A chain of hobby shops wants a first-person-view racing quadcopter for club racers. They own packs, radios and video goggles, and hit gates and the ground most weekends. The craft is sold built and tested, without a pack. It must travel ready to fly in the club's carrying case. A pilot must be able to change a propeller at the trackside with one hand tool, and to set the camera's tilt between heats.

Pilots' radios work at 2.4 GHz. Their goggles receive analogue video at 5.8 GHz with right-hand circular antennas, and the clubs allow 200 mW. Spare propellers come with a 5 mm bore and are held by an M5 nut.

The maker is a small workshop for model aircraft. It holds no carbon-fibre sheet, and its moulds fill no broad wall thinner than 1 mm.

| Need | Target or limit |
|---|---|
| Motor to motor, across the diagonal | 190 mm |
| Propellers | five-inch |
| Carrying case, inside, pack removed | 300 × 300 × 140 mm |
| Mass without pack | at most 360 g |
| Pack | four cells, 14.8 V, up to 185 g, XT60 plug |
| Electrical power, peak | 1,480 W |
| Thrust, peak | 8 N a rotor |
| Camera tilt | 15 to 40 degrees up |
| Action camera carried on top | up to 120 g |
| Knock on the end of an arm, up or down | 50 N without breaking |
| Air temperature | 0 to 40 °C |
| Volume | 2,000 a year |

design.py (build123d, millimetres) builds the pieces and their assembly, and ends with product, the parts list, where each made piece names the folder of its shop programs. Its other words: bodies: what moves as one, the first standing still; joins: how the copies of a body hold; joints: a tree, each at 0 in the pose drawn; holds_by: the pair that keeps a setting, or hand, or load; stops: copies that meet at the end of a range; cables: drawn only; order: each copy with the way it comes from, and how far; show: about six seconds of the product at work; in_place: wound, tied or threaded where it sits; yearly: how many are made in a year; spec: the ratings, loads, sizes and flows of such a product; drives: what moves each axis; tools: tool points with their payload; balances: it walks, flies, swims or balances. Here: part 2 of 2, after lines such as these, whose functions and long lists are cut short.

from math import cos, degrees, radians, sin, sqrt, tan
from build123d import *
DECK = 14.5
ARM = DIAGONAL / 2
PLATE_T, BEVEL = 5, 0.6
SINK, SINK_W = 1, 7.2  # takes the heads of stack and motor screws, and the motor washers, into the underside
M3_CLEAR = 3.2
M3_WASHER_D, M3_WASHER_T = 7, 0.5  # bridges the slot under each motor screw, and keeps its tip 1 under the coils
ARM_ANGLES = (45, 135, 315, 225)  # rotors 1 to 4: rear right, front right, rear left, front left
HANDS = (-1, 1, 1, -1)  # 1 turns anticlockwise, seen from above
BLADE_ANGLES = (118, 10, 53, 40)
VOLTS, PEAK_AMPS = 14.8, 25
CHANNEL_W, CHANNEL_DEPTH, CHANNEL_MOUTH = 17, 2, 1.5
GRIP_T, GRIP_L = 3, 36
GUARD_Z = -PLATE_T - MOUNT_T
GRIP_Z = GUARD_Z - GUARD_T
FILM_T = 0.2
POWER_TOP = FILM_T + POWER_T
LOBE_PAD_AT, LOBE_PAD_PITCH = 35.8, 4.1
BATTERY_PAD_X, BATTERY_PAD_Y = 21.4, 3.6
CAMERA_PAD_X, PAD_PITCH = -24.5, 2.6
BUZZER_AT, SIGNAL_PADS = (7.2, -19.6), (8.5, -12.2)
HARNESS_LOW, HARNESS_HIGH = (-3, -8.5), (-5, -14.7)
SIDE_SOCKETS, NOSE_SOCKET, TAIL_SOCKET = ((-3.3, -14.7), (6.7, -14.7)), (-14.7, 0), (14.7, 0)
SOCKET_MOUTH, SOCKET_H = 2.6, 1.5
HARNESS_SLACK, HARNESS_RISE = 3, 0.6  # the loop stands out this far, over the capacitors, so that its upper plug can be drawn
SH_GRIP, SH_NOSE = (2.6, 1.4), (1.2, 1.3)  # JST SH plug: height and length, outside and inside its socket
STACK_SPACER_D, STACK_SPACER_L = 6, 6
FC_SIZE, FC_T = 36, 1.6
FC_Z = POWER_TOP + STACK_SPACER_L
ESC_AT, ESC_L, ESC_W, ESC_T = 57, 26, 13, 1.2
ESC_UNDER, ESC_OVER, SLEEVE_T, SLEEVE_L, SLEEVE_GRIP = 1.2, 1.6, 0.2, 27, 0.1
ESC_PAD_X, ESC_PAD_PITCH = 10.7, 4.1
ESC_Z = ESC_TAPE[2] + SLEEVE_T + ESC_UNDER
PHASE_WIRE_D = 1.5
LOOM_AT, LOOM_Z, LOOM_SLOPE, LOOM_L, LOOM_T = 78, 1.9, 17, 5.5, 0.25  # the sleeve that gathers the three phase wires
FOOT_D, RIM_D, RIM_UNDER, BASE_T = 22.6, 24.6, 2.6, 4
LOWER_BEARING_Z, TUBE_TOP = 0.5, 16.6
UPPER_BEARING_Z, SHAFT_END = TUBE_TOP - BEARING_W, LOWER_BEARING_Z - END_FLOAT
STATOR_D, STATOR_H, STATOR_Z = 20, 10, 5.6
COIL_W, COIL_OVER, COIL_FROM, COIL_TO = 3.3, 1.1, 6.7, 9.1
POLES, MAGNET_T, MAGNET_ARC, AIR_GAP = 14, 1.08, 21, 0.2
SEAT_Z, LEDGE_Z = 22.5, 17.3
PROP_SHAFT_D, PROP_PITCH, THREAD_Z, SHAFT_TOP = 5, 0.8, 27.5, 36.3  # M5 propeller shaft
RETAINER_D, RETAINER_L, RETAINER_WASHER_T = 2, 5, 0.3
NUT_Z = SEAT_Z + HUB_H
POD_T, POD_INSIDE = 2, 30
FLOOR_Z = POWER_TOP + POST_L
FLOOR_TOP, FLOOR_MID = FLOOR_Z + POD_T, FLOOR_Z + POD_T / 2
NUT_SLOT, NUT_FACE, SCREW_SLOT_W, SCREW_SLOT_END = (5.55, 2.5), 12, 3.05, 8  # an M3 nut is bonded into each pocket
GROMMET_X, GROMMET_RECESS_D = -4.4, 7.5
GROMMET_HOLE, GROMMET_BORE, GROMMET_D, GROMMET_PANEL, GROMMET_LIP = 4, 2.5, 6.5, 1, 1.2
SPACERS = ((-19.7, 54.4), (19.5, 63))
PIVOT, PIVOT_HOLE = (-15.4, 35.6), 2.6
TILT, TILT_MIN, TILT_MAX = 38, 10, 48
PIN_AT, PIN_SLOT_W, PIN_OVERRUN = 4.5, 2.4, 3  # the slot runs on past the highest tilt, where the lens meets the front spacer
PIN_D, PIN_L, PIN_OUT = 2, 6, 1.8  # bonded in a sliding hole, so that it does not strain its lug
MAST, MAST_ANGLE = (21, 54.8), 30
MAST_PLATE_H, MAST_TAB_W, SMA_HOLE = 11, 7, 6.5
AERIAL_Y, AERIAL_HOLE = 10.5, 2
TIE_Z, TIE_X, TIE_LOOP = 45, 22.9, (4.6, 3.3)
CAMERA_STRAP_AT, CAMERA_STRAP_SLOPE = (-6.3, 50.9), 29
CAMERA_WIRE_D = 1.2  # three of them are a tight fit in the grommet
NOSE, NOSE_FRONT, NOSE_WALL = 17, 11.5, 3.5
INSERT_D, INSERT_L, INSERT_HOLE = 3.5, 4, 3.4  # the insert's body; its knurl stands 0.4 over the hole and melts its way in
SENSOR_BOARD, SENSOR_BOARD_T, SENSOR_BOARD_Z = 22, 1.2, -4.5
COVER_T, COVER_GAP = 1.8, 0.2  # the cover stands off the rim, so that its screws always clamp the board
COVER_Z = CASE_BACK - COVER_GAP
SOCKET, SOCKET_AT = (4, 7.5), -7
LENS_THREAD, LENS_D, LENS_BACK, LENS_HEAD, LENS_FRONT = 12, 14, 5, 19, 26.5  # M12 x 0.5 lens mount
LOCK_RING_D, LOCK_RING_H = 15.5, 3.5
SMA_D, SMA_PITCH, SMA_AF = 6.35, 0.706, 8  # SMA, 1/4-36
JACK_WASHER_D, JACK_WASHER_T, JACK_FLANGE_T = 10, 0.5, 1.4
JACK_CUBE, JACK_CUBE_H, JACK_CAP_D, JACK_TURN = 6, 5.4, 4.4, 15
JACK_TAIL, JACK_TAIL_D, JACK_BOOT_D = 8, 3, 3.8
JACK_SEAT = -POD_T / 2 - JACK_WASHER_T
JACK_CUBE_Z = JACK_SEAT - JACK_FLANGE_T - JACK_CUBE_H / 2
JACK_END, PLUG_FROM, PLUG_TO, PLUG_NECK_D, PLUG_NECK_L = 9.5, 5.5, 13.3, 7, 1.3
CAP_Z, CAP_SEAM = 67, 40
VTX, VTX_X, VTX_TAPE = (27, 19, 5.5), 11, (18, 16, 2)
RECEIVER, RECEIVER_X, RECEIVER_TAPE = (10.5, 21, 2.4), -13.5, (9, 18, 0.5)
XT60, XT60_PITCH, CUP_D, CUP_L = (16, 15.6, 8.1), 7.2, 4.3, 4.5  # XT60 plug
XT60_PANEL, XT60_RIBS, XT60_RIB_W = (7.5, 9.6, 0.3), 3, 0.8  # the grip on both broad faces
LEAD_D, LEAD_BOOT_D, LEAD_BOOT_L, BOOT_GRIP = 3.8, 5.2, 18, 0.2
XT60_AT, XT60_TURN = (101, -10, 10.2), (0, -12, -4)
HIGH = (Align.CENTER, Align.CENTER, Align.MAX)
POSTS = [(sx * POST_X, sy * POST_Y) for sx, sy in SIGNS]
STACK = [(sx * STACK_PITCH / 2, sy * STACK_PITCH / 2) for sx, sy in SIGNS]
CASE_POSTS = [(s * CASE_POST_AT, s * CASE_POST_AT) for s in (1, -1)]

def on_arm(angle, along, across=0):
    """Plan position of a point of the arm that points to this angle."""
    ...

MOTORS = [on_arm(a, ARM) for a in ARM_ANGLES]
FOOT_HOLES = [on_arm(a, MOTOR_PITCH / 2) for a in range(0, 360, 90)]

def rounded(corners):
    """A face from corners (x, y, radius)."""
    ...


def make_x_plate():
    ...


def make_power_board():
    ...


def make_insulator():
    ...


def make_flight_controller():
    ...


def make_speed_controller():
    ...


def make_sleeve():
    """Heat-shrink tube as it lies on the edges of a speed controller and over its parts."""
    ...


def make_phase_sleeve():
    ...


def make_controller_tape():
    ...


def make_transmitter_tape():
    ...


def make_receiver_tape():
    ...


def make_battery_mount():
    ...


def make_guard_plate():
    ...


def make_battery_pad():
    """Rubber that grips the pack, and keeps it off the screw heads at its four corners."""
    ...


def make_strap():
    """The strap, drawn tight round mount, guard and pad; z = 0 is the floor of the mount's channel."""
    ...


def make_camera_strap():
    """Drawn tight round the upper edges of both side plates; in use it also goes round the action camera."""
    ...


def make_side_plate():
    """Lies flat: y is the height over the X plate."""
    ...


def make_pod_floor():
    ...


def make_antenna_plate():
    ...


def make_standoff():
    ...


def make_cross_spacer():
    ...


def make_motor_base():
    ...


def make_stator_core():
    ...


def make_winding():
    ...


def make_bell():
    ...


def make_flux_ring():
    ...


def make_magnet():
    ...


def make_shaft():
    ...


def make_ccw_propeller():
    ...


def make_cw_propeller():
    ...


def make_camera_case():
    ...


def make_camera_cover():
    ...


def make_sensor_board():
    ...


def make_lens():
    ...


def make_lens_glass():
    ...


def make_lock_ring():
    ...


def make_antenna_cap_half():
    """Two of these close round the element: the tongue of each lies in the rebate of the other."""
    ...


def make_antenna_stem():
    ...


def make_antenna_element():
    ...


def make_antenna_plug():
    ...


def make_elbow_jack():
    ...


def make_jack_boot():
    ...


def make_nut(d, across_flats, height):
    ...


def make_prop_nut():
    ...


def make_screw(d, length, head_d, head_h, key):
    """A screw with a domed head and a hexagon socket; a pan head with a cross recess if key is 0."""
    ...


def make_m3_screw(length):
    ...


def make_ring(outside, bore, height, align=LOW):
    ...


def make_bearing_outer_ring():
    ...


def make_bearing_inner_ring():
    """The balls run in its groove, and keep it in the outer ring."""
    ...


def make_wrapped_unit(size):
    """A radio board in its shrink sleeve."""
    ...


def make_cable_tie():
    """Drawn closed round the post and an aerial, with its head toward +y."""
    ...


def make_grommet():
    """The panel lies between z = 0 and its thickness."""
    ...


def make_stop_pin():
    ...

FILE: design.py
def make_battery_plug():
    """XT60 with two pins; the leads leave toward -x."""
    length, width, height = XT60
    def outline(inset):
        y, z = width / 2 - inset, height / 2 - inset
        return Plane.YZ * rounded([(y, z, 0.5), (-y + 2.4, z, 0.5), (-y, z - 2.4, 0.5), (-y, 2.4 - z, 0.5), (-y + 2.4, -z, 0.5), (y, -z, 0.5)])
    shell, mouth = outline(0), Pos(length, 0, 0) * outline(0.8)
    with BuildPart() as plug:
        extrude(shell, length)
        extrude(mouth, -length / 2, mode=Mode.SUBTRACT)
        for side in (1, -1):
            with BuildSketch(Plane.XY.offset(side * height / 2)):
                with Locations((XT60_PANEL[0] / 2 + 1.5, 1)):
                    RectangleRounded(*XT60_PANEL[:2], 0.6)
                    with GridLocations(XT60_PANEL[0] / (XT60_RIBS + 1), 0, XT60_RIBS, 1):
                        Rectangle(XT60_RIB_W, XT60_PANEL[1] - 2, mode=Mode.SUBTRACT)
            extrude(amount=-side * XT60_PANEL[2], mode=Mode.SUBTRACT)
        with BuildSketch(Plane.YZ):
            with GridLocations(XT60_PITCH, 0, 2, 1):
                Circle(3.5 / 2)
        extrude(amount=length - 1)
        with BuildSketch(Plane.YZ):
            with GridLocations(XT60_PITCH, 0, 2, 1):
                Circle(CUP_D / 2)
        extrude(amount=-CUP_L)
    return plug.part


def make_lead_boot():
    with BuildPart() as boot:
        with BuildSketch(Plane.YZ):
            Circle(LEAD_BOOT_D / 2)
            Circle(LEAD_D / 2, mode=Mode.SUBTRACT)
        extrude(amount=-LEAD_BOOT_L)
        with BuildSketch(Plane.YZ):
            Circle((CUP_D - BOOT_GRIP) / 2)
        extrude(amount=-CUP_L, mode=Mode.SUBTRACT)
    return boot.part


def make_signal_plug(pins):
    """JST SH plug. The mouth of its socket lies at x = 0, and the wires leave toward +x."""
    with BuildPart() as plug:
        with BuildSketch(Plane.YZ):
            RectangleRounded(pins + 2, SH_GRIP[0], 0.3)
        extrude(amount=SH_GRIP[1])
        with BuildSketch(Plane.YZ):
            Rectangle(pins + 0.4, SH_NOSE[0])
        extrude(amount=-SH_NOSE[1])
        with BuildSketch(Plane.YZ.offset(SH_GRIP[1])):
            with GridLocations(1, 0, pins, 1):
                Circle(0.25)
        extrude(amount=-SH_GRIP[1] / 2, mode=Mode.SUBTRACT)
    return plug.part


TOP = Pos(0, 0, DECK)
UPSIDE_DOWN = Rot(180, 0, 0)
MOTOR_PLACES = [TOP * Pos(x, y) for x, y in MOTORS]
ROTOR_PLACES = [place * Rot(0, 0, angle) for place, angle in zip(MOTOR_PLACES, BLADE_ANGLES)]
BELL_PLACES = [place * Rot(0, 0, angle) for place, angle in zip(MOTOR_PLACES, (0, 33, -142, 51))]
ARM_PLACES = [TOP * Rot(0, 0, angle) for angle in ARM_ANGLES]
ESC_PLACES = [place * Pos(ESC_AT, 0, ESC_Z) for place in ARM_PLACES]
LOOM = Pos(LOOM_AT, 0, LOOM_Z) * Rot(0, LOOM_SLOPE, 0)
CAMERA = TOP * Pos(PIVOT[0], 0, PIVOT[1]) * Rot(0, TILT - 90, 0)
ANTENNA = TOP * Pos(MAST[0], 0, MAST[1]) * Rot(0, 90 - MAST_ANGLE, 0)
JACK = ANTENNA * Rot(0, 0, JACK_TURN)
PLUG = TOP * Pos(*XT60_AT) * Rot(*XT60_TURN)
POD_OUT = POD_INSIDE / 2 + POD_T
ON_POWER, UNDER_FC, ON_FC = POWER_TOP + SOCKET_H, FC_Z - SOCKET_H, FC_Z + FC_T + SOCKET_H


def mouth(socket, z, angle):
    """The mouth of a socket, its x axis pointing out."""
    return TOP * Pos(*socket, z) * Rot(0, 0, angle) * Pos(SOCKET_MOUTH, 0, 0)


def outward(x, y, z):
    """A place on the side of the pod, its z axis pointing out."""
    return TOP * Pos(x, y, z) * Rot(90 if y < 0 else -90, 0, 0)


if __name__ == "__main__":
    side_plate, standoff, cross_spacer = make_side_plate(), make_standoff(), make_cross_spacer()
    base, core, winding, bell, ring, magnet, shaft = make_motor_base(), make_stator_core(), make_winding(), make_bell(), make_flux_ring(), make_magnet(), make_shaft()
    outer_ring, inner_ring = make_bearing_outer_ring(), make_bearing_inner_ring()
    cw, ccw, prop_nut = make_cw_propeller(), make_ccw_propeller(), make_prop_nut()
    esc, sleeve, esc_tape, cap_half, boot = make_speed_controller(), make_sleeve(), make_controller_tape(), make_antenna_cap_half(), make_lead_boot()
    short_screw, long_screw, m3_washer, loom = make_m3_screw(8), make_m3_screw(16), make_ring(M3_WASHER_D, M3_CLEAR, M3_WASHER_T), make_phase_sleeve()
    pivot_screw, retainer, cover_screw = make_screw(2.5, 6, 4.7, 1.4, 1.5), make_screw(RETAINER_D, RETAINER_L, 4, 1.6, 0), make_screw(2.2, 9.5, 4.2, 1.8, 0)
    washer, insert, stack_spacer, m3_nut = make_ring(5, 2.2, RETAINER_WASHER_T), make_ring(INSERT_D, 2.5, INSERT_L, HIGH), make_ring(STACK_SPACER_D, M3_CLEAR, STACK_SPACER_L), make_nut(3, 5.5, 2.4)
    bearing_places = [place * Pos(0, 0, z) for place in MOTOR_PLACES for z in (LOWER_BEARING_Z, UPPER_BEARING_Z)]
    assembly = Compound(children=[
        TOP * make_x_plate(),  # X plate-1
        TOP * make_insulator(),  # Insulator-1
        TOP * Pos(0, 0, FILM_T) * make_power_board(),  # Power board-1
        *[TOP * Pos(x, y, SINK - PLATE_T) * UPSIDE_DOWN * long_screw for x, y in STACK],  # Stack screw
        *[TOP * Pos(x, y, POWER_TOP) * stack_spacer for x, y in STACK],  # Stack spacer
        TOP * Pos(0, 0, FC_Z) * make_flight_controller(),  # Flight controller-1
        *[TOP * Pos(x, y, FC_Z + FC_T) * m3_nut for x, y in STACK],  # Stack nut
        *[mouth(socket, z, -90) * make_signal_plug(10) for socket, z in ((HARNESS_LOW, ON_POWER), (HARNESS_HIGH, UNDER_FC))],  # Harness plug
        *[mouth(socket, ON_FC, -90) * make_signal_plug(6) for socket in SIDE_SOCKETS],  # Buzzer plug
        mouth(NOSE_SOCKET, ON_FC, 180) * make_signal_plug(4),  # Receiver plug-1
        mouth(TAIL_SOCKET, ON_FC, 0) * make_signal_plug(3),  # Transmitter plug-1
        TOP * Pos(0, 0, -PLATE_T) * make_battery_mount(),  # Battery mount-1
        TOP * Pos(0, 0, GUARD_Z) * make_guard_plate(),  # Guard plate-1
        TOP * Pos(0, 0, GRIP_Z - GRIP_T) * make_battery_pad(),  # Battery pad-1
        TOP * Pos(0, 0, -PLATE_T - CHANNEL_DEPTH) * make_strap(),  # Battery strap-1
        *[TOP * Pos(x, y, GRIP_Z) * UPSIDE_DOWN * long_screw for x, y in POSTS],  # Standoff screw
        *[TOP * Pos(x, y, POWER_TOP) * standoff for x, y in POSTS],  # Standoff
        *[place * Pos(ESC_AT, 0, 0) * esc_tape for place in ARM_PLACES],  # Controller tape
        *[place * esc for place in ESC_PLACES],  # Speed controller
        *[place * sleeve for place in ESC_PLACES],  # Shrink sleeve
        *[place * LOOM * loom for place in ARM_PLACES],  # Phase sleeve
        *[place * base for place in MOTOR_PLACES],  # Motor base
        *[place * Pos(x, y, SINK - PLATE_T - M3_WASHER_T) * m3_washer for place in MOTOR_PLACES for x, y in FOOT_HOLES],  # Motor washer
        *[place * Pos(x, y, SINK - PLATE_T - M3_WASHER_T) * UPSIDE_DOWN * short_screw for place in MOTOR_PLACES for x, y in FOOT_HOLES],  # Motor screw
        *[place * core for place in MOTOR_PLACES],  # Stator core
        *[place * winding for place in MOTOR_PLACES],  # Stator winding
        *[place * outer_ring for place in bearing_places],  # Bearing outer ring
        *[place * inner_ring for place in bearing_places],  # Bearing inner ring
        *[place * shaft for place in MOTOR_PLACES],  # Motor shaft
        *[place * bell for place in BELL_PLACES],  # Bell
        *[place * ring for place in MOTOR_PLACES],  # Flux ring
        *[place * Rot(0, 0, k * 360 / POLES - MAGNET_ARC / 2) * magnet for place in BELL_PLACES for k in range(POLES)],  # Magnet
        *[place * Pos(0, 0, SHAFT_END - RETAINER_WASHER_T) * washer for place in MOTOR_PLACES],  # Shaft washer
        *[place * Pos(0, 0, SHAFT_END - RETAINER_WASHER_T) * UPSIDE_DOWN * retainer for place in MOTOR_PLACES],  # Shaft screw
        *[place * Pos(0, 0, SEAT_Z) * cw for place, hand in zip(ROTOR_PLACES, HANDS) if hand < 0],  # CW propeller
        *[place * Pos(0, 0, SEAT_Z) * ccw for place, hand in zip(ROTOR_PLACES, HANDS) if hand > 0],  # CCW propeller
        *[place * Pos(0, 0, NUT_Z) * prop_nut for place in ROTOR_PLACES],  # Propeller nut
        TOP * Pos(0, 0, FLOOR_Z) * make_pod_floor(),  # Pod floor-1
        TOP * Pos(GROMMET_X, 0, FLOOR_Z) * make_grommet(),  # Grommet-1
        *[TOP * Pos(x, y, FLOOR_TOP) * short_screw for x, y in POSTS],  # Floor screw
        *[outward(0, s * (NUT_FACE - 2.4), FLOOR_MID) * Rot(0, 0, 30) * m3_nut for s in (-1, 1)],  # Floor nut
        *[TOP * Pos(0, y, 0) * Rot(90, 0, 0) * side_plate for y in (-POD_INSIDE / 2, POD_OUT)],  # Side plate
        *[TOP * Pos(x, POD_INSIDE / 2, z) * Rot(90, 0, 0) * cross_spacer for x, z in SPACERS],  # Cross spacer
        *[outward(x, s * POD_OUT, z) * short_screw for s in (-1, 1) for x, z in ((0, FLOOR_MID), *SPACERS)],  # Pod screw
        TOP * Pos(VTX_X - 2, 0, FLOOR_TOP) * make_transmitter_tape(),  # Transmitter tape-1
        TOP * Pos(VTX_X, 0, FLOOR_TOP + VTX_TAPE[2]) * make_wrapped_unit(VTX),  # Video transmitter-1
        TOP * Pos(RECEIVER_X, 0, FLOOR_TOP) * make_receiver_tape(),  # Receiver tape-1
        TOP * Pos(RECEIVER_X, 0, FLOOR_TOP + RECEIVER_TAPE[2]) * make_wrapped_unit(RECEIVER),  # Receiver-1
        CAMERA * make_camera_case(),  # Camera case-1
        CAMERA * make_sensor_board(),  # Sensor board-1
        CAMERA * make_camera_cover(),  # Camera cover-1
        *[CAMERA * Pos(x, y, COVER_Z - COVER_T) * UPSIDE_DOWN * cover_screw for x, y in CASE_POSTS],  # Cover screw
        CAMERA * make_lens(),  # Lens barrel-1
        CAMERA * make_lens_glass(),  # Lens glass-1
        CAMERA * make_lock_ring(),  # Lens lock ring-1
        *[outward(PIVOT[0], s * POD_INSIDE / 2, PIVOT[1]) * insert for s in (-1, 1)],  # Pivot insert
        *[CAMERA * Pos(-PIN_AT, s * (POD_INSIDE / 2 + PIN_OUT), 0) * Rot(90 * s, 0, 0) * make_stop_pin() for s in (-1, 1)],  # Stop pin
        *[outward(PIVOT[0], s * POD_OUT, PIVOT[1]) * pivot_screw for s in (-1, 1)],  # Pivot screw
        ANTENNA * make_antenna_plate(),  # Antenna plate-1
        JACK * make_elbow_jack(),  # Elbow jack-1
        JACK * make_jack_boot(),  # Jack boot-1
        ANTENNA * Pos(0, 0, JACK_SEAT) * make_ring(JACK_WASHER_D, SMA_HOLE, JACK_WASHER_T),  # Jack washer-1
        ANTENNA * Pos(0, 0, POD_T / 2) * Rot(0, 0, 30) * make_nut(SMA_D, SMA_AF, 2),  # Jack nut-1
        ANTENNA * make_antenna_plug(),  # Antenna plug-1
        ANTENNA * make_antenna_stem(),  # Antenna stem-1
        ANTENNA * make_antenna_element(),  # Antenna element-1
        *[ANTENNA * Pos(0, 0, CAP_Z) * Rot(0, 0, CAP_SEAM + turn) * cap_half for turn in (0, 180)],  # Antenna cap half
        TOP * Pos(TIE_X, TIE_LOOP[1] / 2 - POD_OUT, TIE_Z) * make_cable_tie(),  # Cable tie-1
        TOP * Pos(CAMERA_STRAP_AT[0], 0, CAMERA_STRAP_AT[1]) * Rot(0, CAMERA_STRAP_SLOPE, 0) * make_camera_strap(),  # Camera strap-1
        PLUG * make_battery_plug(),  # Battery plug-1
        *[PLUG * Pos(0, s * XT60_PITCH / 2, 0) * boot for s in (1, -1)],  # Lead boot
    ])


def copies(name, numbers):
    return [f"{name}-{n}" for n in (range(1, numbers + 1) if isinstance(numbers, int) else numbers)]


def share(name, k, each):
    """The copies of a piece that belong to motor k."""
    return copies(name, range((k - 1) * each + 1, k * each + 1))


def spot(place, *point):
    return [round(v, 2) for v in (place * Pos(*point)).position]


def way(place, *direction):
    return [round(v, 3) for v in (place * Pos(*direction)).position - place.position]


def made(folder, material, finish, **words):
    return {"folder": folder, "material": material, "finish": finish, **words}


def bought(name, material, finish, grams, **words):
    return {"bought": name, "material": material, "finish": finish, "grams": grams, **words}


def thread(male, d, pitch, z0, z1, x=0, y=0):
    return {"male": male, "d": d, "pitch": pitch, "from": [x, y, z0], "to": [x, y, z1]}


def cable(d, colour, place, points, ends=("frame", "frame")):
    """A cable through points (x, y, z, dx, dy, dz) given at this place; its first point may lie on another body."""
    bodies = [ends[0]] + [ends[1]] * (len(points) - 1)
    return {"d": d, "finish": f"{colour} plastic", "through": [[body, spot(place, *p[:3]), way(place, *p[3:])] for body, p in zip(bodies, points)]}


def seen_from_top(place, *point):
    """A cable point given at this place, in the coordinates of the plate's top."""
    local = TOP.inverse() * place
    return (*spot(local, *point[:3]), *way(local, *point[3:]))


def pin(socket, k, count):
    """The offset of pin k along its socket."""
    return socket + k - (count - 1) / 2


ROTORS = range(1, 5)
PROPELLERS = ["CW propeller-1", "CCW propeller-1", "CCW propeller-2", "CW propeller-2"]
CARBON, BLACK_STEEL, PINK = "#262628 plastic", "blackened steel", "#ff6f9c plastic"
UP, DOWN, LEFT, RIGHT = [0, 0, 1], [0, 0, -1], [0, -1, 0], [0, 1, 0]
SIGHT, BEHIND = way(CAMERA, 0, 0, 1), way(CAMERA, 0, 0, -1)
MAST_OUT = way(ANTENNA, 0, 0, 1)
STATOR_NAME, LENS_NAME = "wound stator 2010, 12 slots, 2400 KV, 20 A", "board camera lens 2.1 mm, M12 x 0.5, with lock ring"
ANTENNA_NAME, JACK_NAME = "5.8 GHz right-hand circular antenna element on coax, SMA plug", "SMA right-angle bulkhead jack with nut"

# Rails:
#   battery, 14.8 V (4S LiPo, the buyer's), 7 A in a hover, 80 A rated and 100 A at the peak: XT60 and thin-wall 12 AWG silicone leads to the power
#   board, through its shunts to the four lobes. Boards and leads bear the peak; the plug bears 60 A without end, and the peak for the few seconds
#   that it lasts (a pack holds 50 s of it). The flight controller reads the shunts, and takes the throttle back at 100 A, 25 A a motor.
#   Filled vias rivet the pads of all heavy wires to the planes.
#   5 V, 1 A, from the power board: flight controller (harness), receiver (nose socket), camera (nose pads), buzzer, LED pads; 0.45 A in all, 0.6 A while the buzzer sounds.
#   USB, 5 V, 0.07 A: only the flight controller's 3.3 V regulator; a diode keeps it off the 5 V rail.
#   12 V, 0.8 A, from the power board: video transmitter (harness, tail socket), 0.25 A.
#   3.3 V, made on the flight controller and on each speed controller for their processors and the gyroscope.
# Each motor: a speed controller for 25 A, fed by two thin-wall 18 AWG wires from its lobe; three 20 AWG phase wires; its throttle signal comes from the
# flight controller through the harness, the power board and the orange wire. Back-EMF stands for an encoder, and the bridge for a brake.
# Video: camera, yellow wire, power board, harness, display chip, tail socket, transmitter, pigtail, antenna.
# Stop: the disarm switch on the pilot's radio, or the receiver's failsafe, ends the throttle signals; the XT60 cuts the supply.
# A speed controller whose motor has stood still under throttle for 0.25 s shuts off, and starts again only after the pilot has disarmed.
# There is no fuse yet, though the red battery lead must get one: the flight controller watches the pack's voltage and current and sounds the buzzer, and both converters limit their current.
wires = []
PLUG_BACK = SOCKET_MOUTH + SH_GRIP[1]
for colour, s in (("red", 1), ("black", -1)):
    y, z = s * BATTERY_PAD_Y, POWER_TOP + LEAD_D / 2
    wires.append(cable(LEAD_D, colour, TOP, [(BATTERY_PAD_X, y, z, 1, 0, 0), (30, y, z + 0.3, 1, -0.1, 0.1), (60, y - 6.3, 5 + s * 0.3, 1, -0.1, 0.05),
                                          *(seen_from_top(PLUG, -back, s * XT60_PITCH / 2, 0, 1, 0, 0) for back in (LEAD_BOOT_L, CUP_L))]))
for place in ARM_PLACES:
    on_esc = ESC_Z + ESC_T
    for d, colour, s in ((1.5, "red", 1), (1.2, "orange", 0), (1.5, "black", -1)):
        wires.append(cable(d, colour, place, [(LOBE_PAD_AT, s * LOBE_PAD_PITCH, POWER_TOP + d / 2, 1, 0, 0), (ESC_AT - SLEEVE_L / 2, s * ESC_PAD_PITCH, on_esc + d / 2 + 0.05, 1, 0, 0),
                                              (ESC_AT - ESC_PAD_X, s * ESC_PAD_PITCH, on_esc + d / 2, 1, 0, 0)]))
        y, z = s * PHASE_WIRE_D, on_esc + PHASE_WIRE_D / 2
        wires.append(cable(PHASE_WIRE_D, "black", place, [(ESC_AT + ESC_PAD_X, s * ESC_PAD_PITCH, z, 1, -0.3 * s, 0),
                                                          *((*spot(LOOM, x, y, 0), *way(LOOM, 1, 0, 0)) for x in (-LOOM_L / 2, LOOM_L / 2)),
                                                          (ARM - 7.6, y, STATOR_Z - COIL_OVER, 0.3, 0, 1)]))
for k, colour in enumerate(("red", "red", "red", "purple", "blue", "blue", "grey", "black", "black", "black")):
    high, low = pin(HARNESS_HIGH[0], k, 10), pin(HARNESS_LOW[0], k, 10)
    y, across, down = HARNESS_HIGH[1] - PLUG_BACK - HARNESS_SLACK, (low - high) / 2, (ON_POWER - UNDER_FC) / 2
    reach = sqrt(across**2 + down**2)
    turn = [(high + across * (1 - c), y - reach * s, UNDER_FC + HARNESS_RISE + down * (1 - c), across * s, -reach * c, down * s) for c, s in (on_arm(a, 1) for a in range(0, 181, 60))]
    wires.append(cable(0.55, colour, TOP, [(high, y + HARNESS_SLACK, UNDER_FC, 0, -1, 0), *turn, (low, HARNESS_LOW[1] - PLUG_BACK, ON_POWER, 0, 1, 0)]))
for k, (colour, place) in enumerate((("orange", 5), ("white", 0))):
    x, pad = pin(SIDE_SOCKETS[k][0], place, 6), SIGNAL_PADS[0] + (k - 0.5) * PAD_PITCH
    y = SIDE_SOCKETS[k][1] - PLUG_BACK
    wires.append(cable(0.7, colour, TOP, [(x, y, ON_FC, 0, -1, 0), (x + 2, y - 2.9, FC_Z + 1, 0.7, 0, -0.7), (x + 4.3, y, FC_Z - 0.9, 0.2, 1, 0),
                                          ((x + 4.3 + 2 * pad) / 3, -15, FC_Z - 1.4, (pad - x - 4.3) / 5, 0.8, -0.5), (pad, SIGNAL_PADS[1], POWER_TOP + 0.3, 0, 0.5, -1)]))
for k, (colour, pad) in enumerate((("red", -1.5), ("black", -0.5), ("yellow", 1.5))):
    y, (dx, dy) = (k - 1) * 1.3, on_arm(120 * k - 120, GROMMET_BORE / 2 - CAMERA_WIRE_D / 2)
    wires.append(cable(CAMERA_WIRE_D, colour, TOP, [
        seen_from_top(CAMERA, SOCKET_AT, y, SENSOR_BOARD_Z - 3.6, 0, 0, -1), (-4, y + 2, 26.4, 1, 0.2, 0.35), (4, y + 1, 27.2, 1, -0.6, 0), (8 + 1.3 * k, -7, 26.8, 0, -1, -0.2),
        (2, -13.4, 25 - 1.3 * k, -1, 0, -0.15), (-3.6 - 1.3 * k, -6.5, 23 + 0.9 * k, 0, 1, 0), (GROMMET_X + dx, dy, FLOOR_TOP + 1, 0, 0, -1), (GROMMET_X + dx, dy, FLOOR_Z, 0, 0, -1),
        (GROMMET_X - 4.2, 2 * dy, 11 - dx, -1, 0, 0), (-18, pad * PAD_PITCH, 12.8, -1, 0, 0), (-22.8, pad * PAD_PITCH, 7.5, -0.1, 0, -1), (CAMERA_PAD_X, pad * PAD_PITCH, POWER_TOP, -0.5, 0, -1)],
        ("camera", "frame")))
for k, colour in enumerate(("black", "red", "white")):
    y = -pin(0, k, 4)
    wires.append(cable(0.7, colour, TOP, [(NOSE_SOCKET[0] - PLUG_BACK, y, ON_FC, -1, 0, 0), (-21.1, y, 12.8, 0, 0, 1),
                                          (RECEIVER_X - RECEIVER[0] / 2 + 0.2, y, FLOOR_TOP + RECEIVER_TAPE[2] + 0.2, 0.7, 0, 0.7)]))
for k, colour in enumerate(("red", "black", "yellow")):
    y = pin(0, k, 3)
    wires.append(cable(0.8, colour, TOP, [(TAIL_SOCKET[0] + PLUG_BACK, y, ON_FC, 1, 0, 0), (24, y + 1, 11.5, 1, 0.2, 0.4), (28.5, y + 3, 17.5, 0, 0.2, 1),
                                          (VTX_X + VTX[0] / 2, y + 4, FLOOR_TOP + VTX_TAPE[2] + VTX[2] / 2, -1, 0, 0.2)]))
# The pigtail from the transmitter to the elbow jack, and the receiver's aerials: one through the antenna plate, one tied to the left post
wires.append(cable(2.4, "#d9917a", TOP, [(19, -7, FLOOR_TOP + VTX_TAPE[2] + VTX[2], 0, -0.4, 1), (18.6, -13.3, 40.8, -0.1, 0, 1), seen_from_top(JACK, 0, -JACK_TAIL, JACK_CUBE_Z, 0, 1, 0)]))
for s, rest in ((1, [(-1, 11, 25, 1, 0, 0.8), (8, 9, 34, 0.5, 0, 1), (11, 9, 46, 0.3, 0.1, 1), *(seen_from_top(ANTENNA, 0, AERIAL_Y, z, 0, 0, 1) for z in (-2, 2)), (32.5, 10.5, 67.5, 0.6, 0, 0.8)]),
                (-1, [(2, -12, 20.3, 1, -0.1, 0), (11, -14, 22.3, 1, -0.1, 0.7), (17, -14.3, 31, 0.6, 0, 1), (TIE_X + 1, 0.65 - POD_INSIDE / 2, TIE_Z, 0.35, 0, 1), (29.2, -11.5, 66, 0, 0, 1)])):
    wires.append(cable(1.3, "black", TOP, [(RECEIVER_X + RECEIVER[0] / 2, s * 9.5, FLOOR_TOP + 1.7, 1, s * 0.4, 0.1), *rest]))


def motor_steps(k):
    """Motor k is built aside: the base with bearings and stator, then the rotor, which slides in from above with no press.

    Each magnet is pushed home in its notch of the bell. When the glue has set, the rotor is spun and balanced to 0.04 g mm with putty in the skirt of its ring.
    """
    outer, inner = share("Bearing outer ring", k, 2), share("Bearing inner ring", k, 2)
    return {"group": f"motor {k}", "steps": [
        {"put": [f"Motor base-{k}"]},
        {"put": [outer[0], inner[0]], "from": DOWN, "travel": 8},
        {"put": [outer[1], inner[1]], "from": UP, "travel": 8},
        {"put": [f"Stator core-{k}", f"Stator winding-{k}"], "from": UP, "travel": 16},
        {"group": f"rotor {k}", "steps": [
            {"put": [f"Bell-{k}"]},
            {"put": [f"Motor shaft-{k}"], "from": DOWN, "travel": 24},
            {"put": [f"Flux ring-{k}"], "from": DOWN, "travel": 18},
            *({"put": [name], "from": DOWN, "travel": 18} for name in share("Magnet", k, POLES))]},
        {"put": [f"@rotor {k}"], "from": UP, "travel": 20},
        {"put": [f"Shaft washer-{k}"], "from": DOWN, "travel": 5},
        {"put": [f"Shaft screw-{k}"], "from": DOWN, "travel": 8}]}


def drive_steps(k):
    """Motor and controller are wired on the bench, while the pads are bare: first the phase wires, in their sleeve, then the three supply wires.

    The clear sleeve slides on over the free ends of these and is shrunk. On the arm only those three ends are soldered, to the open pads of the lobe.
    """
    arm = ARM_PLACES[k - 1]
    return {"group": f"drive {k}", "steps": [
        motor_steps(k),
        {"put": [f"@motor {k}"]},
        {"put": [f"Phase sleeve-{k}"], "from": way(arm * LOOM, -1, 0, 0), "travel": 10},
        {"put": [f"Speed controller-{k}"], "from": DOWN, "travel": 5},
        {"put": [f"Shrink sleeve-{k}"], "from": way(arm, -1, 0, 0), "travel": 28}]}


product = {
    "name": "190 mm FPV racing quadcopter",
    "yearly": 2000,
    "pieces": {
        "X plate": made("x_plate", "phenolic laminate", CARBON),
        "Side plate": made("side_plate", "phenolic laminate", CARBON),
        "Pod floor": made("pod_floor", "phenolic laminate", CARBON),
        "Antenna plate": made("antenna_plate", "phenolic laminate", CARBON),
        "Guard plate": made("guard_plate", "phenolic laminate", CARBON),
        "Battery pad": made("battery_pad", "rubber", "black rubber"),
        "Battery mount": made("battery_mount", "aluminium 6061-T6", "red anodised"),
        "Standoff": made("standoff", "aluminium 6061-T6", "black anodised"),
        "Cross spacer": made("cross_spacer", "aluminium 6061-T6", "black anodised"),
        "Motor base": made("motor_base", "aluminium 7075-T6", "aluminium", threads=[thread(False, 3, 0.5, 0, BASE_T, x, y) for x, y in FOOT_HOLES]),
        "Bell": made("bell", "aluminium 7075-T6", "aluminium"),
        "Flux ring": made("flux_ring", "mild steel S235", "black paint"),
        "Motor shaft": made("motor_shaft", "stainless steel 420", "stainless steel", threads=[thread(True, PROP_SHAFT_D, PROP_PITCH, THREAD_Z, SHAFT_TOP)]),
        "CW propeller": made("cw_propeller", "PC", PINK),
        "CCW propeller": made("ccw_propeller", "PC", PINK),
        "Camera case": made("camera_case", "PBT-GF30", "black plastic", threads=[thread(False, LENS_THREAD, 0.5, NOSE_FRONT - NOSE_WALL, NOSE_FRONT)]),
        "Camera cover": made("camera_cover", "ABS", "black plastic"),
        "Antenna cap half": made("antenna_cap_half", "ABS", "black plastic"),
        "Power board": made("power_board", "FR4", "black plastic"),
        "Flight controller": made("flight_controller", "FR4", "black plastic"),
        "Speed controller": made("speed_controller", "FR4", "black plastic"),
        "Insulator": made("insulator", "PET", "black plastic"),
        "Controller tape": made("controller_tape", "foam", "black foam"),
        "Transmitter tape": made("transmitter_tape", "foam", "black foam"),
        "Receiver tape": made("receiver_tape", "foam", "black foam"),
        "Stator core": bought(STATOR_NAME, "electrical steel M270-35A", "#2f7f6f paint", 9),
        "Stator winding": bought(STATOR_NAME, "copper", "copper", 4.5),
        "Magnet": bought("arc magnet N50SH, 10 x 4 x 1.1", "neodymium", "nickel", 0.32),
        "Bearing outer ring": {"bought": "BEARING 684"},
        "Bearing inner ring": {"bought": "BEARING 684"},
        "Shaft washer": {"bought": "ISO7089 M2"},
        "Shaft screw": {"bought": "ISO7045 M2x5"},
        "Propeller nut": bought("flanged nylon-insert lock nut M5, aluminium", "aluminium 7075-T6", "black anodised", 0.6, threads=[thread(False, PROP_SHAFT_D, PROP_PITCH, 0, SHAFT_TOP - NUT_Z - 0.5)]),
        "Motor screw": {"bought": "ISO7380 M3x8", "finish": BLACK_STEEL},
        "Motor washer": {"bought": "ISO7089 M3", "finish": BLACK_STEEL},
        "Floor screw": {"bought": "ISO7380 M3x8", "finish": BLACK_STEEL},
        "Pod screw": {"bought": "ISO7380 M3x8", "finish": BLACK_STEEL},  # 0.25 N m and thread locker: a floor nut then presses the edge of its pocket with 85 MPa
        "Standoff screw": {"bought": "ISO7380 M3x16", "finish": BLACK_STEEL},
        "Stack screw": {"bought": "ISO7380 M3x16", "finish": BLACK_STEEL},
        "Stack nut": {"bought": "ISO4032 M3", "material": "PA6", "finish": "black plastic"},
        "Floor nut": {"bought": "ISO4032 M3", "finish": BLACK_STEEL},
        "Stack spacer": bought("round spacer M3 x 6, bore 3.2, outside 6, nylon", "PA6", "black plastic", 0.14),
        "Pivot screw": {"bought": "ISO7380 M2.5x6", "finish": "stainless steel"},  # with a nylon patch on its thread and no thread locker: it is loosened between heats
        "Pivot insert": {"bought": "INSERT M2.5x4"},
        "Stop pin": {"bought": "ISO2338 2x6", "finish": BLACK_STEEL},
        "Cover screw": {"bought": "TAPPING 2.2x9.5", "finish": BLACK_STEEL},
        "Sensor board": bought("700 TVL CCD camera board, 5 V, 0.65 W", "FR4", "green plastic", 3),
        "Lens barrel": bought(LENS_NAME, "aluminium", "black anodised", 3.5, threads=[thread(True, LENS_THREAD, 0.5, LENS_BACK, LENS_HEAD - 0.5)]),
        "Lens glass": bought(LENS_NAME, "glass", "#16261c plastic", 0.5),
        "Lens lock ring": bought("lens lock ring M12 x 0.5", "aluminium", "black anodised", 0.6, threads=[thread(False, LENS_THREAD, 0.5, NOSE_FRONT, NOSE_FRONT + LOCK_RING_H)]),
        "Video transmitter": bought("video transmitter 5.8 GHz, 200 mW, 40 channels, 12 V, 3 W", "FR4", "black plastic", 6),
        "Receiver": bought("radio receiver 2.4 GHz, SBUS, two aerials, 5 V, 0.2 W", "FR4", "black plastic", 1.6),
        "Elbow jack": bought(JACK_NAME, "brass", "gold", 4, threads=[thread(True, SMA_D, SMA_PITCH, -POD_T / 2, JACK_END)]),
        "Jack washer": bought("washer 6.5 x 10 x 0.5, steel", "steel", BLACK_STEEL, 0.18),
        "Jack boot": bought("heat-shrink sleeve 4 mm, on the crimp of a pigtail", "rubber", "black rubber", 0.03),
        "Jack nut": bought("SMA nut 1/4-36", "brass", "gold", 0.4, threads=[thread(False, SMA_D, SMA_PITCH, 0, 2)]),
        "Antenna plug": bought(ANTENNA_NAME, "brass", "gold", 2.5, threads=[thread(False, SMA_D, SMA_PITCH, PLUG_FROM, JACK_END)]),
        "Antenna stem": bought(ANTENNA_NAME, "copper", "black plastic", 3.5),
        "Antenna element": bought(ANTENNA_NAME, "FR4", "gold", 2),
        "Shrink sleeve": bought("heat-shrink tube, clear, 12.7 mm, cut to 27", "PVC", "clear", 0.2, flexible=True),
        "Phase sleeve": bought("heat-shrink sleeve 4 mm, on three phase wires", "rubber", "black rubber", 0.03),
        "Cable tie": bought("cable tie 2.5 x 100, nylon, 80 N", "PA6", "black plastic", 0.15, flexible=True),
        "Grommet": bought("rubber grommet for a 4 mm hole, 4 x 2.5, 1 mm panel", "rubber", "black rubber", 0.1, flexible=True),
        "Battery strap": bought("hook-and-loop strap 16 x 200", "fabric", "black fabric", 2.5),
        "Camera strap": bought("nylon strap 10 x 250, 1 thick, with hook-and-loop ends", "fabric", "black fabric", 2),
        "Battery plug": bought("XT60 plug, two pins, 60 A", "PA6", "#f2b824 plastic", 3.5),
        "Harness plug": bought("JST SH plug, 10 pins", "PA6", "white plastic", 0.1),
        "Buzzer plug": bought("JST SH plug, 6 pins", "PA6", "white plastic", 0.06),
        "Receiver plug": bought("JST SH plug, 4 pins", "PA6", "white plastic", 0.04),
        "Transmitter plug": bought("JST SH plug, 3 pins", "PA6", "white plastic", 0.03),
        "Lead boot": bought("heat-shrink sleeve 6 mm, on the soldered end of a 12 AWG lead", "rubber", "black rubber", 1),
    },
    "bodies": {
        "frame": ["X plate-1"],
        **{f"rotor {k}": [f"Motor shaft-{k}", f"Bell-{k}", f"Flux ring-{k}", *share("Magnet", k, POLES), *share("Bearing inner ring", k, 2),
                          f"Shaft washer-{k}", f"Shaft screw-{k}", PROPELLERS[k - 1], f"Propeller nut-{k}"] for k in ROTORS},
        "camera": ["Camera case-1", "Camera cover-1", "Sensor board-1", "Lens barrel-1", "Lens glass-1", "Lens lock ring-1",
                   *copies("Cover screw", 2), *copies("Pivot insert", 2), *copies("Pivot screw", 2), *copies("Stop pin", 2)],
    },

    "joins": [
        *([f"Shaft screw-{k}", f"Motor shaft-{k}", "glue"] for k in ROTORS),
        *([name, f"Motor base-{k}", "glue"] for k in ROTORS for name in share("Motor screw", k, 4)),
        *([f"{name}-{n}", f"Standoff-{n}", "glue"] for name in ("Standoff screw", "Floor screw") for n in range(1, 5)),
        *([f"Pod screw-{n}", other, "glue"] for n, other in enumerate(["Floor nut-1", *copies("Cross spacer", 2), "Floor nut-2", *copies("Cross spacer", 2)], 1)),
        ["Jack nut-1", "Elbow jack-1", "glue"],
        # Epoxy keeps the floor nuts and the antenna plate in place while the left side plate is off.
        *([name, "Pod floor-1", "glue"] for name in copies("Floor nut", 2)),
        ["Antenna plate-1", "Side plate-2", "glue"],
        ["Battery pad-1", "Guard plate-1", "glue"],
        *([f"Bearing outer ring-{n}", f"Motor base-{(n + 1) // 2}", "press"] for n in range(1, 9)),
        *([f"Stator core-{k}", f"Motor base-{k}", "glue"] for k in ROTORS),
        *([f"Motor shaft-{k}", f"Bell-{k}", "press"] for k in ROTORS),
        *([f"Flux ring-{k}", f"Bell-{k}", "glue"] for k in ROTORS),
        *([name, f"Flux ring-{k}", "glue"] for k in ROTORS for name in share("Magnet", k, POLES)),
        *([f"Shrink sleeve-{k}", f"Speed controller-{k}", "clamp"] for k in ROTORS),  # shrunk on by heat
        *([name, "Battery plug-1", "press"] for name in copies("Lead boot", 2)),  # shrunk on by heat
        ["Jack boot-1", "Elbow jack-1", "press"],  # shrunk on by heat
        *([f"Controller tape-{k}", other, "glue"] for k in ROTORS for other in ("X plate-1", f"Shrink sleeve-{k}")),
        *(["Transmitter tape-1", other, "glue"] for other in ("Pod floor-1", "Video transmitter-1")),
        *(["Receiver tape-1", other, "glue"] for other in ("Pod floor-1", "Receiver-1")),
        *([name, "Camera case-1", "press"] for name in copies("Pivot insert", 2)),  # knurled, and set with heat
        *([name, "Camera case-1", "glue"] for name in copies("Stop pin", 2)),
        ["Lens glass-1", "Lens barrel-1", "glue"],
        ["Antenna cap half-1", "Antenna cap half-2", "glue"],
        *([name, "Antenna stem-1", "glue"] for name in copies("Antenna cap half", 2)),
        *(["Battery strap-1", other, "tie"] for other in ("Battery mount-1", "Battery pad-1")),  # closed on itself by hook and loop; in use it also goes round the pack
        ["Cable tie-1", "Side plate-1", "tie"],
        *(["Camera strap-1", name, "tie"] for name in copies("Side plate", 2)),
    ],
    "joints": [
        *({"name": f"rotor {k}", "type": "hinge", "on": "frame", "moves": f"rotor {k}", "at": spot(MOTOR_PLACES[k - 1], 0, 0, STATOR_Z + STATOR_H / 2), "axis": [0, 0, HANDS[k - 1]]} for k in ROTORS),
        {"name": "camera tilt", "type": "hinge", "on": "frame", "moves": "camera", "at": spot(CAMERA, 0, 0, 0), "axis": [0, 1, 0], "range": [TILT_MIN - TILT, TILT_MAX - TILT],
         "holds_by": ["Side plate-1", "Camera case-1"]},  # each pivot screw clamps its plate against the insert in the case
    ],
    "stops": [{"joint": "camera tilt", "at": TILT_MIN - TILT, "between": ["Stop pin-1", "Side plate-1"]},
              {"joint": "camera tilt", "at": TILT_MAX - TILT, "between": ["Lens lock ring-1", "Cross spacer-1"]}],
    # 2400 KV gives 4 mN m an ampere: 0.08 N m at 20 A, 0.1 in a burst of 25 A, and 35,500 rpm unloaded at 14.8 V.
    # The propellers then turn at about 22,000 and 25,000 rpm and give 6 and 8 N each, against a flying weight of 5.4 N.
    "drives": [{"joint": f"rotor {k}", "by": [f"Stator core-{k}", f"Flux ring-{k}"], "rated": 0.08, "peak": 0.1, "speed": 35500 * 6, "brake": False} for k in ROTORS],
    "tools": [{"on": "Side plate-1", "at": spot(TOP, 0, 0, 60), "payload_kg": 0.12}],  # an action camera, strapped into the notch of the pod
    "balances": True,  # it flies
    "cables": wires,
    "order": [
        {"put": ["X plate-1"]},
        {"put": ["Insulator-1"], "from": UP, "travel": 10},
        {"put": ["Power board-1"], "from": UP, "travel": 10},
        {"put": ["Harness plug-1"], "path": [[0, -2, 0], [0, 0, 10]]},
        {"put": copies("Stack screw", 4), "from": DOWN, "travel": 20},
        {"put": copies("Stack spacer", 4), "from": UP, "travel": 15},
        {"put": ["Flight controller-1"], "from": UP, "travel": 15},
        {"put": copies("Stack nut", 4), "from": UP, "travel": 10},
        {"put": ["Harness plug-2", *copies("Buzzer plug", 2)], "from": LEFT, "travel": 3},
        {"put": ["Receiver plug-1"], "from": [-1, 0, 0], "travel": 8},
        {"put": ["Transmitter plug-1"], "from": [1, 0, 0], "travel": 8},
        {"put": ["Battery mount-1"], "from": DOWN, "travel": 10},
        {"put": ["Guard plate-1"], "from": DOWN, "travel": 10},
        {"put": copies("Standoff screw", 4), "from": DOWN, "travel": 20},
        {"put": copies("Standoff", 4), "from": UP, "travel": 15},
        {"put": ["Battery pad-1"], "from": DOWN, "travel": 10},
        {"put": copies("Controller tape", 4), "from": UP, "travel": 10},
        *map(drive_steps, ROTORS),
        *(step for k in ROTORS for step in ({"put": [f"@drive {k}"], "from": UP, "travel": 20},
                                            *({"put": share(name, k, 4), "from": DOWN, "travel": 10} for name in ("Motor washer", "Motor screw")))),
        {"group": "lead", "steps": [{"put": ["Battery plug-1"]}, {"put": copies("Lead boot", 2), "from": way(PLUG, -1, 0, 0), "travel": 10}]},
        {"put": ["@lead"], "from": UP, "travel": 30},
        {"group": "floor", "steps": [{"put": ["Pod floor-1"]}, {"put": copies("Floor nut", 2), "from": UP, "travel": 10}, {"put": ["Grommet-1"], "from": UP, "travel": 6}]},
        {"put": ["@floor"], "from": UP, "travel": 15},
        {"put": copies("Floor screw", 4), "from": UP, "travel": 12},
        {"put": ["Transmitter tape-1", "Receiver tape-1"], "from": UP, "travel": 10},
        {"put": ["Video transmitter-1", "Receiver-1"], "from": UP, "travel": 10},
        {"put": ["Side plate-2"], "from": RIGHT, "travel": 15},
        {"put": ["Pod screw-4"], "from": RIGHT, "travel": 12},
        {"put": copies("Cross spacer", 2), "from": LEFT, "travel": 15},
        {"put": copies("Pod screw", (5, 6)), "from": RIGHT, "travel": 12},
        {"group": "antenna mount", "steps": [
            {"put": ["Elbow jack-1"]},
            {"put": ["Jack boot-1"], "from": way(JACK, 0, -1, 0), "travel": 6},
            *({"put": [name], "from": MAST_OUT, "travel": 12} for name in ("Jack washer-1", "Antenna plate-1", "Jack nut-1"))]},
        {"put": ["@antenna mount"], "from": LEFT, "travel": 20},
        {"group": "camera", "steps": [
            {"put": ["Camera case-1"]},
            {"put": ["Pivot insert-1", "Stop pin-1"], "from": LEFT, "travel": 8},
            {"put": ["Pivot insert-2", "Stop pin-2"], "from": RIGHT, "travel": 8},
            {"put": ["Sensor board-1"], "from": BEHIND, "travel": 12},
            {"put": ["Camera cover-1"], "from": BEHIND, "travel": 10},
            {"put": copies("Cover screw", 2), "from": BEHIND, "travel": 13},
            {"group": "lens", "steps": [{"put": ["Lens barrel-1", "Lens glass-1"]}, {"put": ["Lens lock ring-1"], "from": BEHIND, "travel": 12}]},
            {"put": ["@lens"], "from": SIGHT, "travel": 12}]},
        {"put": ["@camera"], "from": LEFT, "travel": 35},
        {"put": ["Pivot screw-2"], "from": RIGHT, "travel": 10},  # all now stands fast on the right plate, and the left one only has to be pushed on
        {"put": ["Side plate-1"], "from": LEFT, "travel": 15},
        {"put": [*copies("Pod screw", 3), "Pivot screw-1"], "from": LEFT, "travel": 12},
        {"put": ["Cable tie-1"], "in_place": "tied"},
        {"group": "antenna", "steps": [
            {"put": ["Antenna stem-1", "Antenna plug-1", "Antenna element-1"]},
            {"put": ["Antenna cap half-1"], "from": way(ANTENNA * Rot(0, 0, CAP_SEAM), 0, 1, 0), "travel": 20},
            {"put": ["Antenna cap half-2"], "from": way(ANTENNA * Rot(0, 0, CAP_SEAM), 0, -1, 0), "travel": 20}]},
        {"put": ["@antenna"], "from": MAST_OUT, "travel": 15},
        {"put": ["Battery strap-1"], "in_place": "threaded"},
        {"put": ["Camera strap-1"], "in_place": "threaded"},
        {"put": PROPELLERS, "from": UP, "travel": 20},
        {"put": copies("Propeller nut", 4), "from": UP, "travel": 12},
    ],
    "show": [
        {"move": {"camera tilt": TILT_MIN - TILT}, "seconds": 0.8},
        {"move": {"camera tilt": TILT_MAX - TILT}, "seconds": 0.8},
        {"move": {"camera tilt": 0, **{f"rotor {k}": 360 for k in ROTORS}}, "seconds": 1.2},
        {"move": {f"rotor {k}": 2160 for k in ROTORS}, "seconds": 1.8, "steady": True},
        {"move": {f"rotor {k}": 3960 + 360 * HANDS[k - 1] for k in ROTORS}, "seconds": 1.6, "steady": True},
    ],
    "spec": {"grams": 370, "volts": VOLTS, "watts": round(4 * VOLTS * PEAK_AMPS),
             "loads": [*({"on": name, "newtons": 8, "way": UP, "at": spot(place, 0, 0, NUT_Z)} for name, place in zip(copies("Motor shaft", 4), MOTOR_PLACES)),
                       {"on": "Battery mount-1", "newtons": 12, "way": DOWN, "at": spot(TOP, 0, 0, GUARD_Z)}]},  # a 185 g pack at full thrust
}
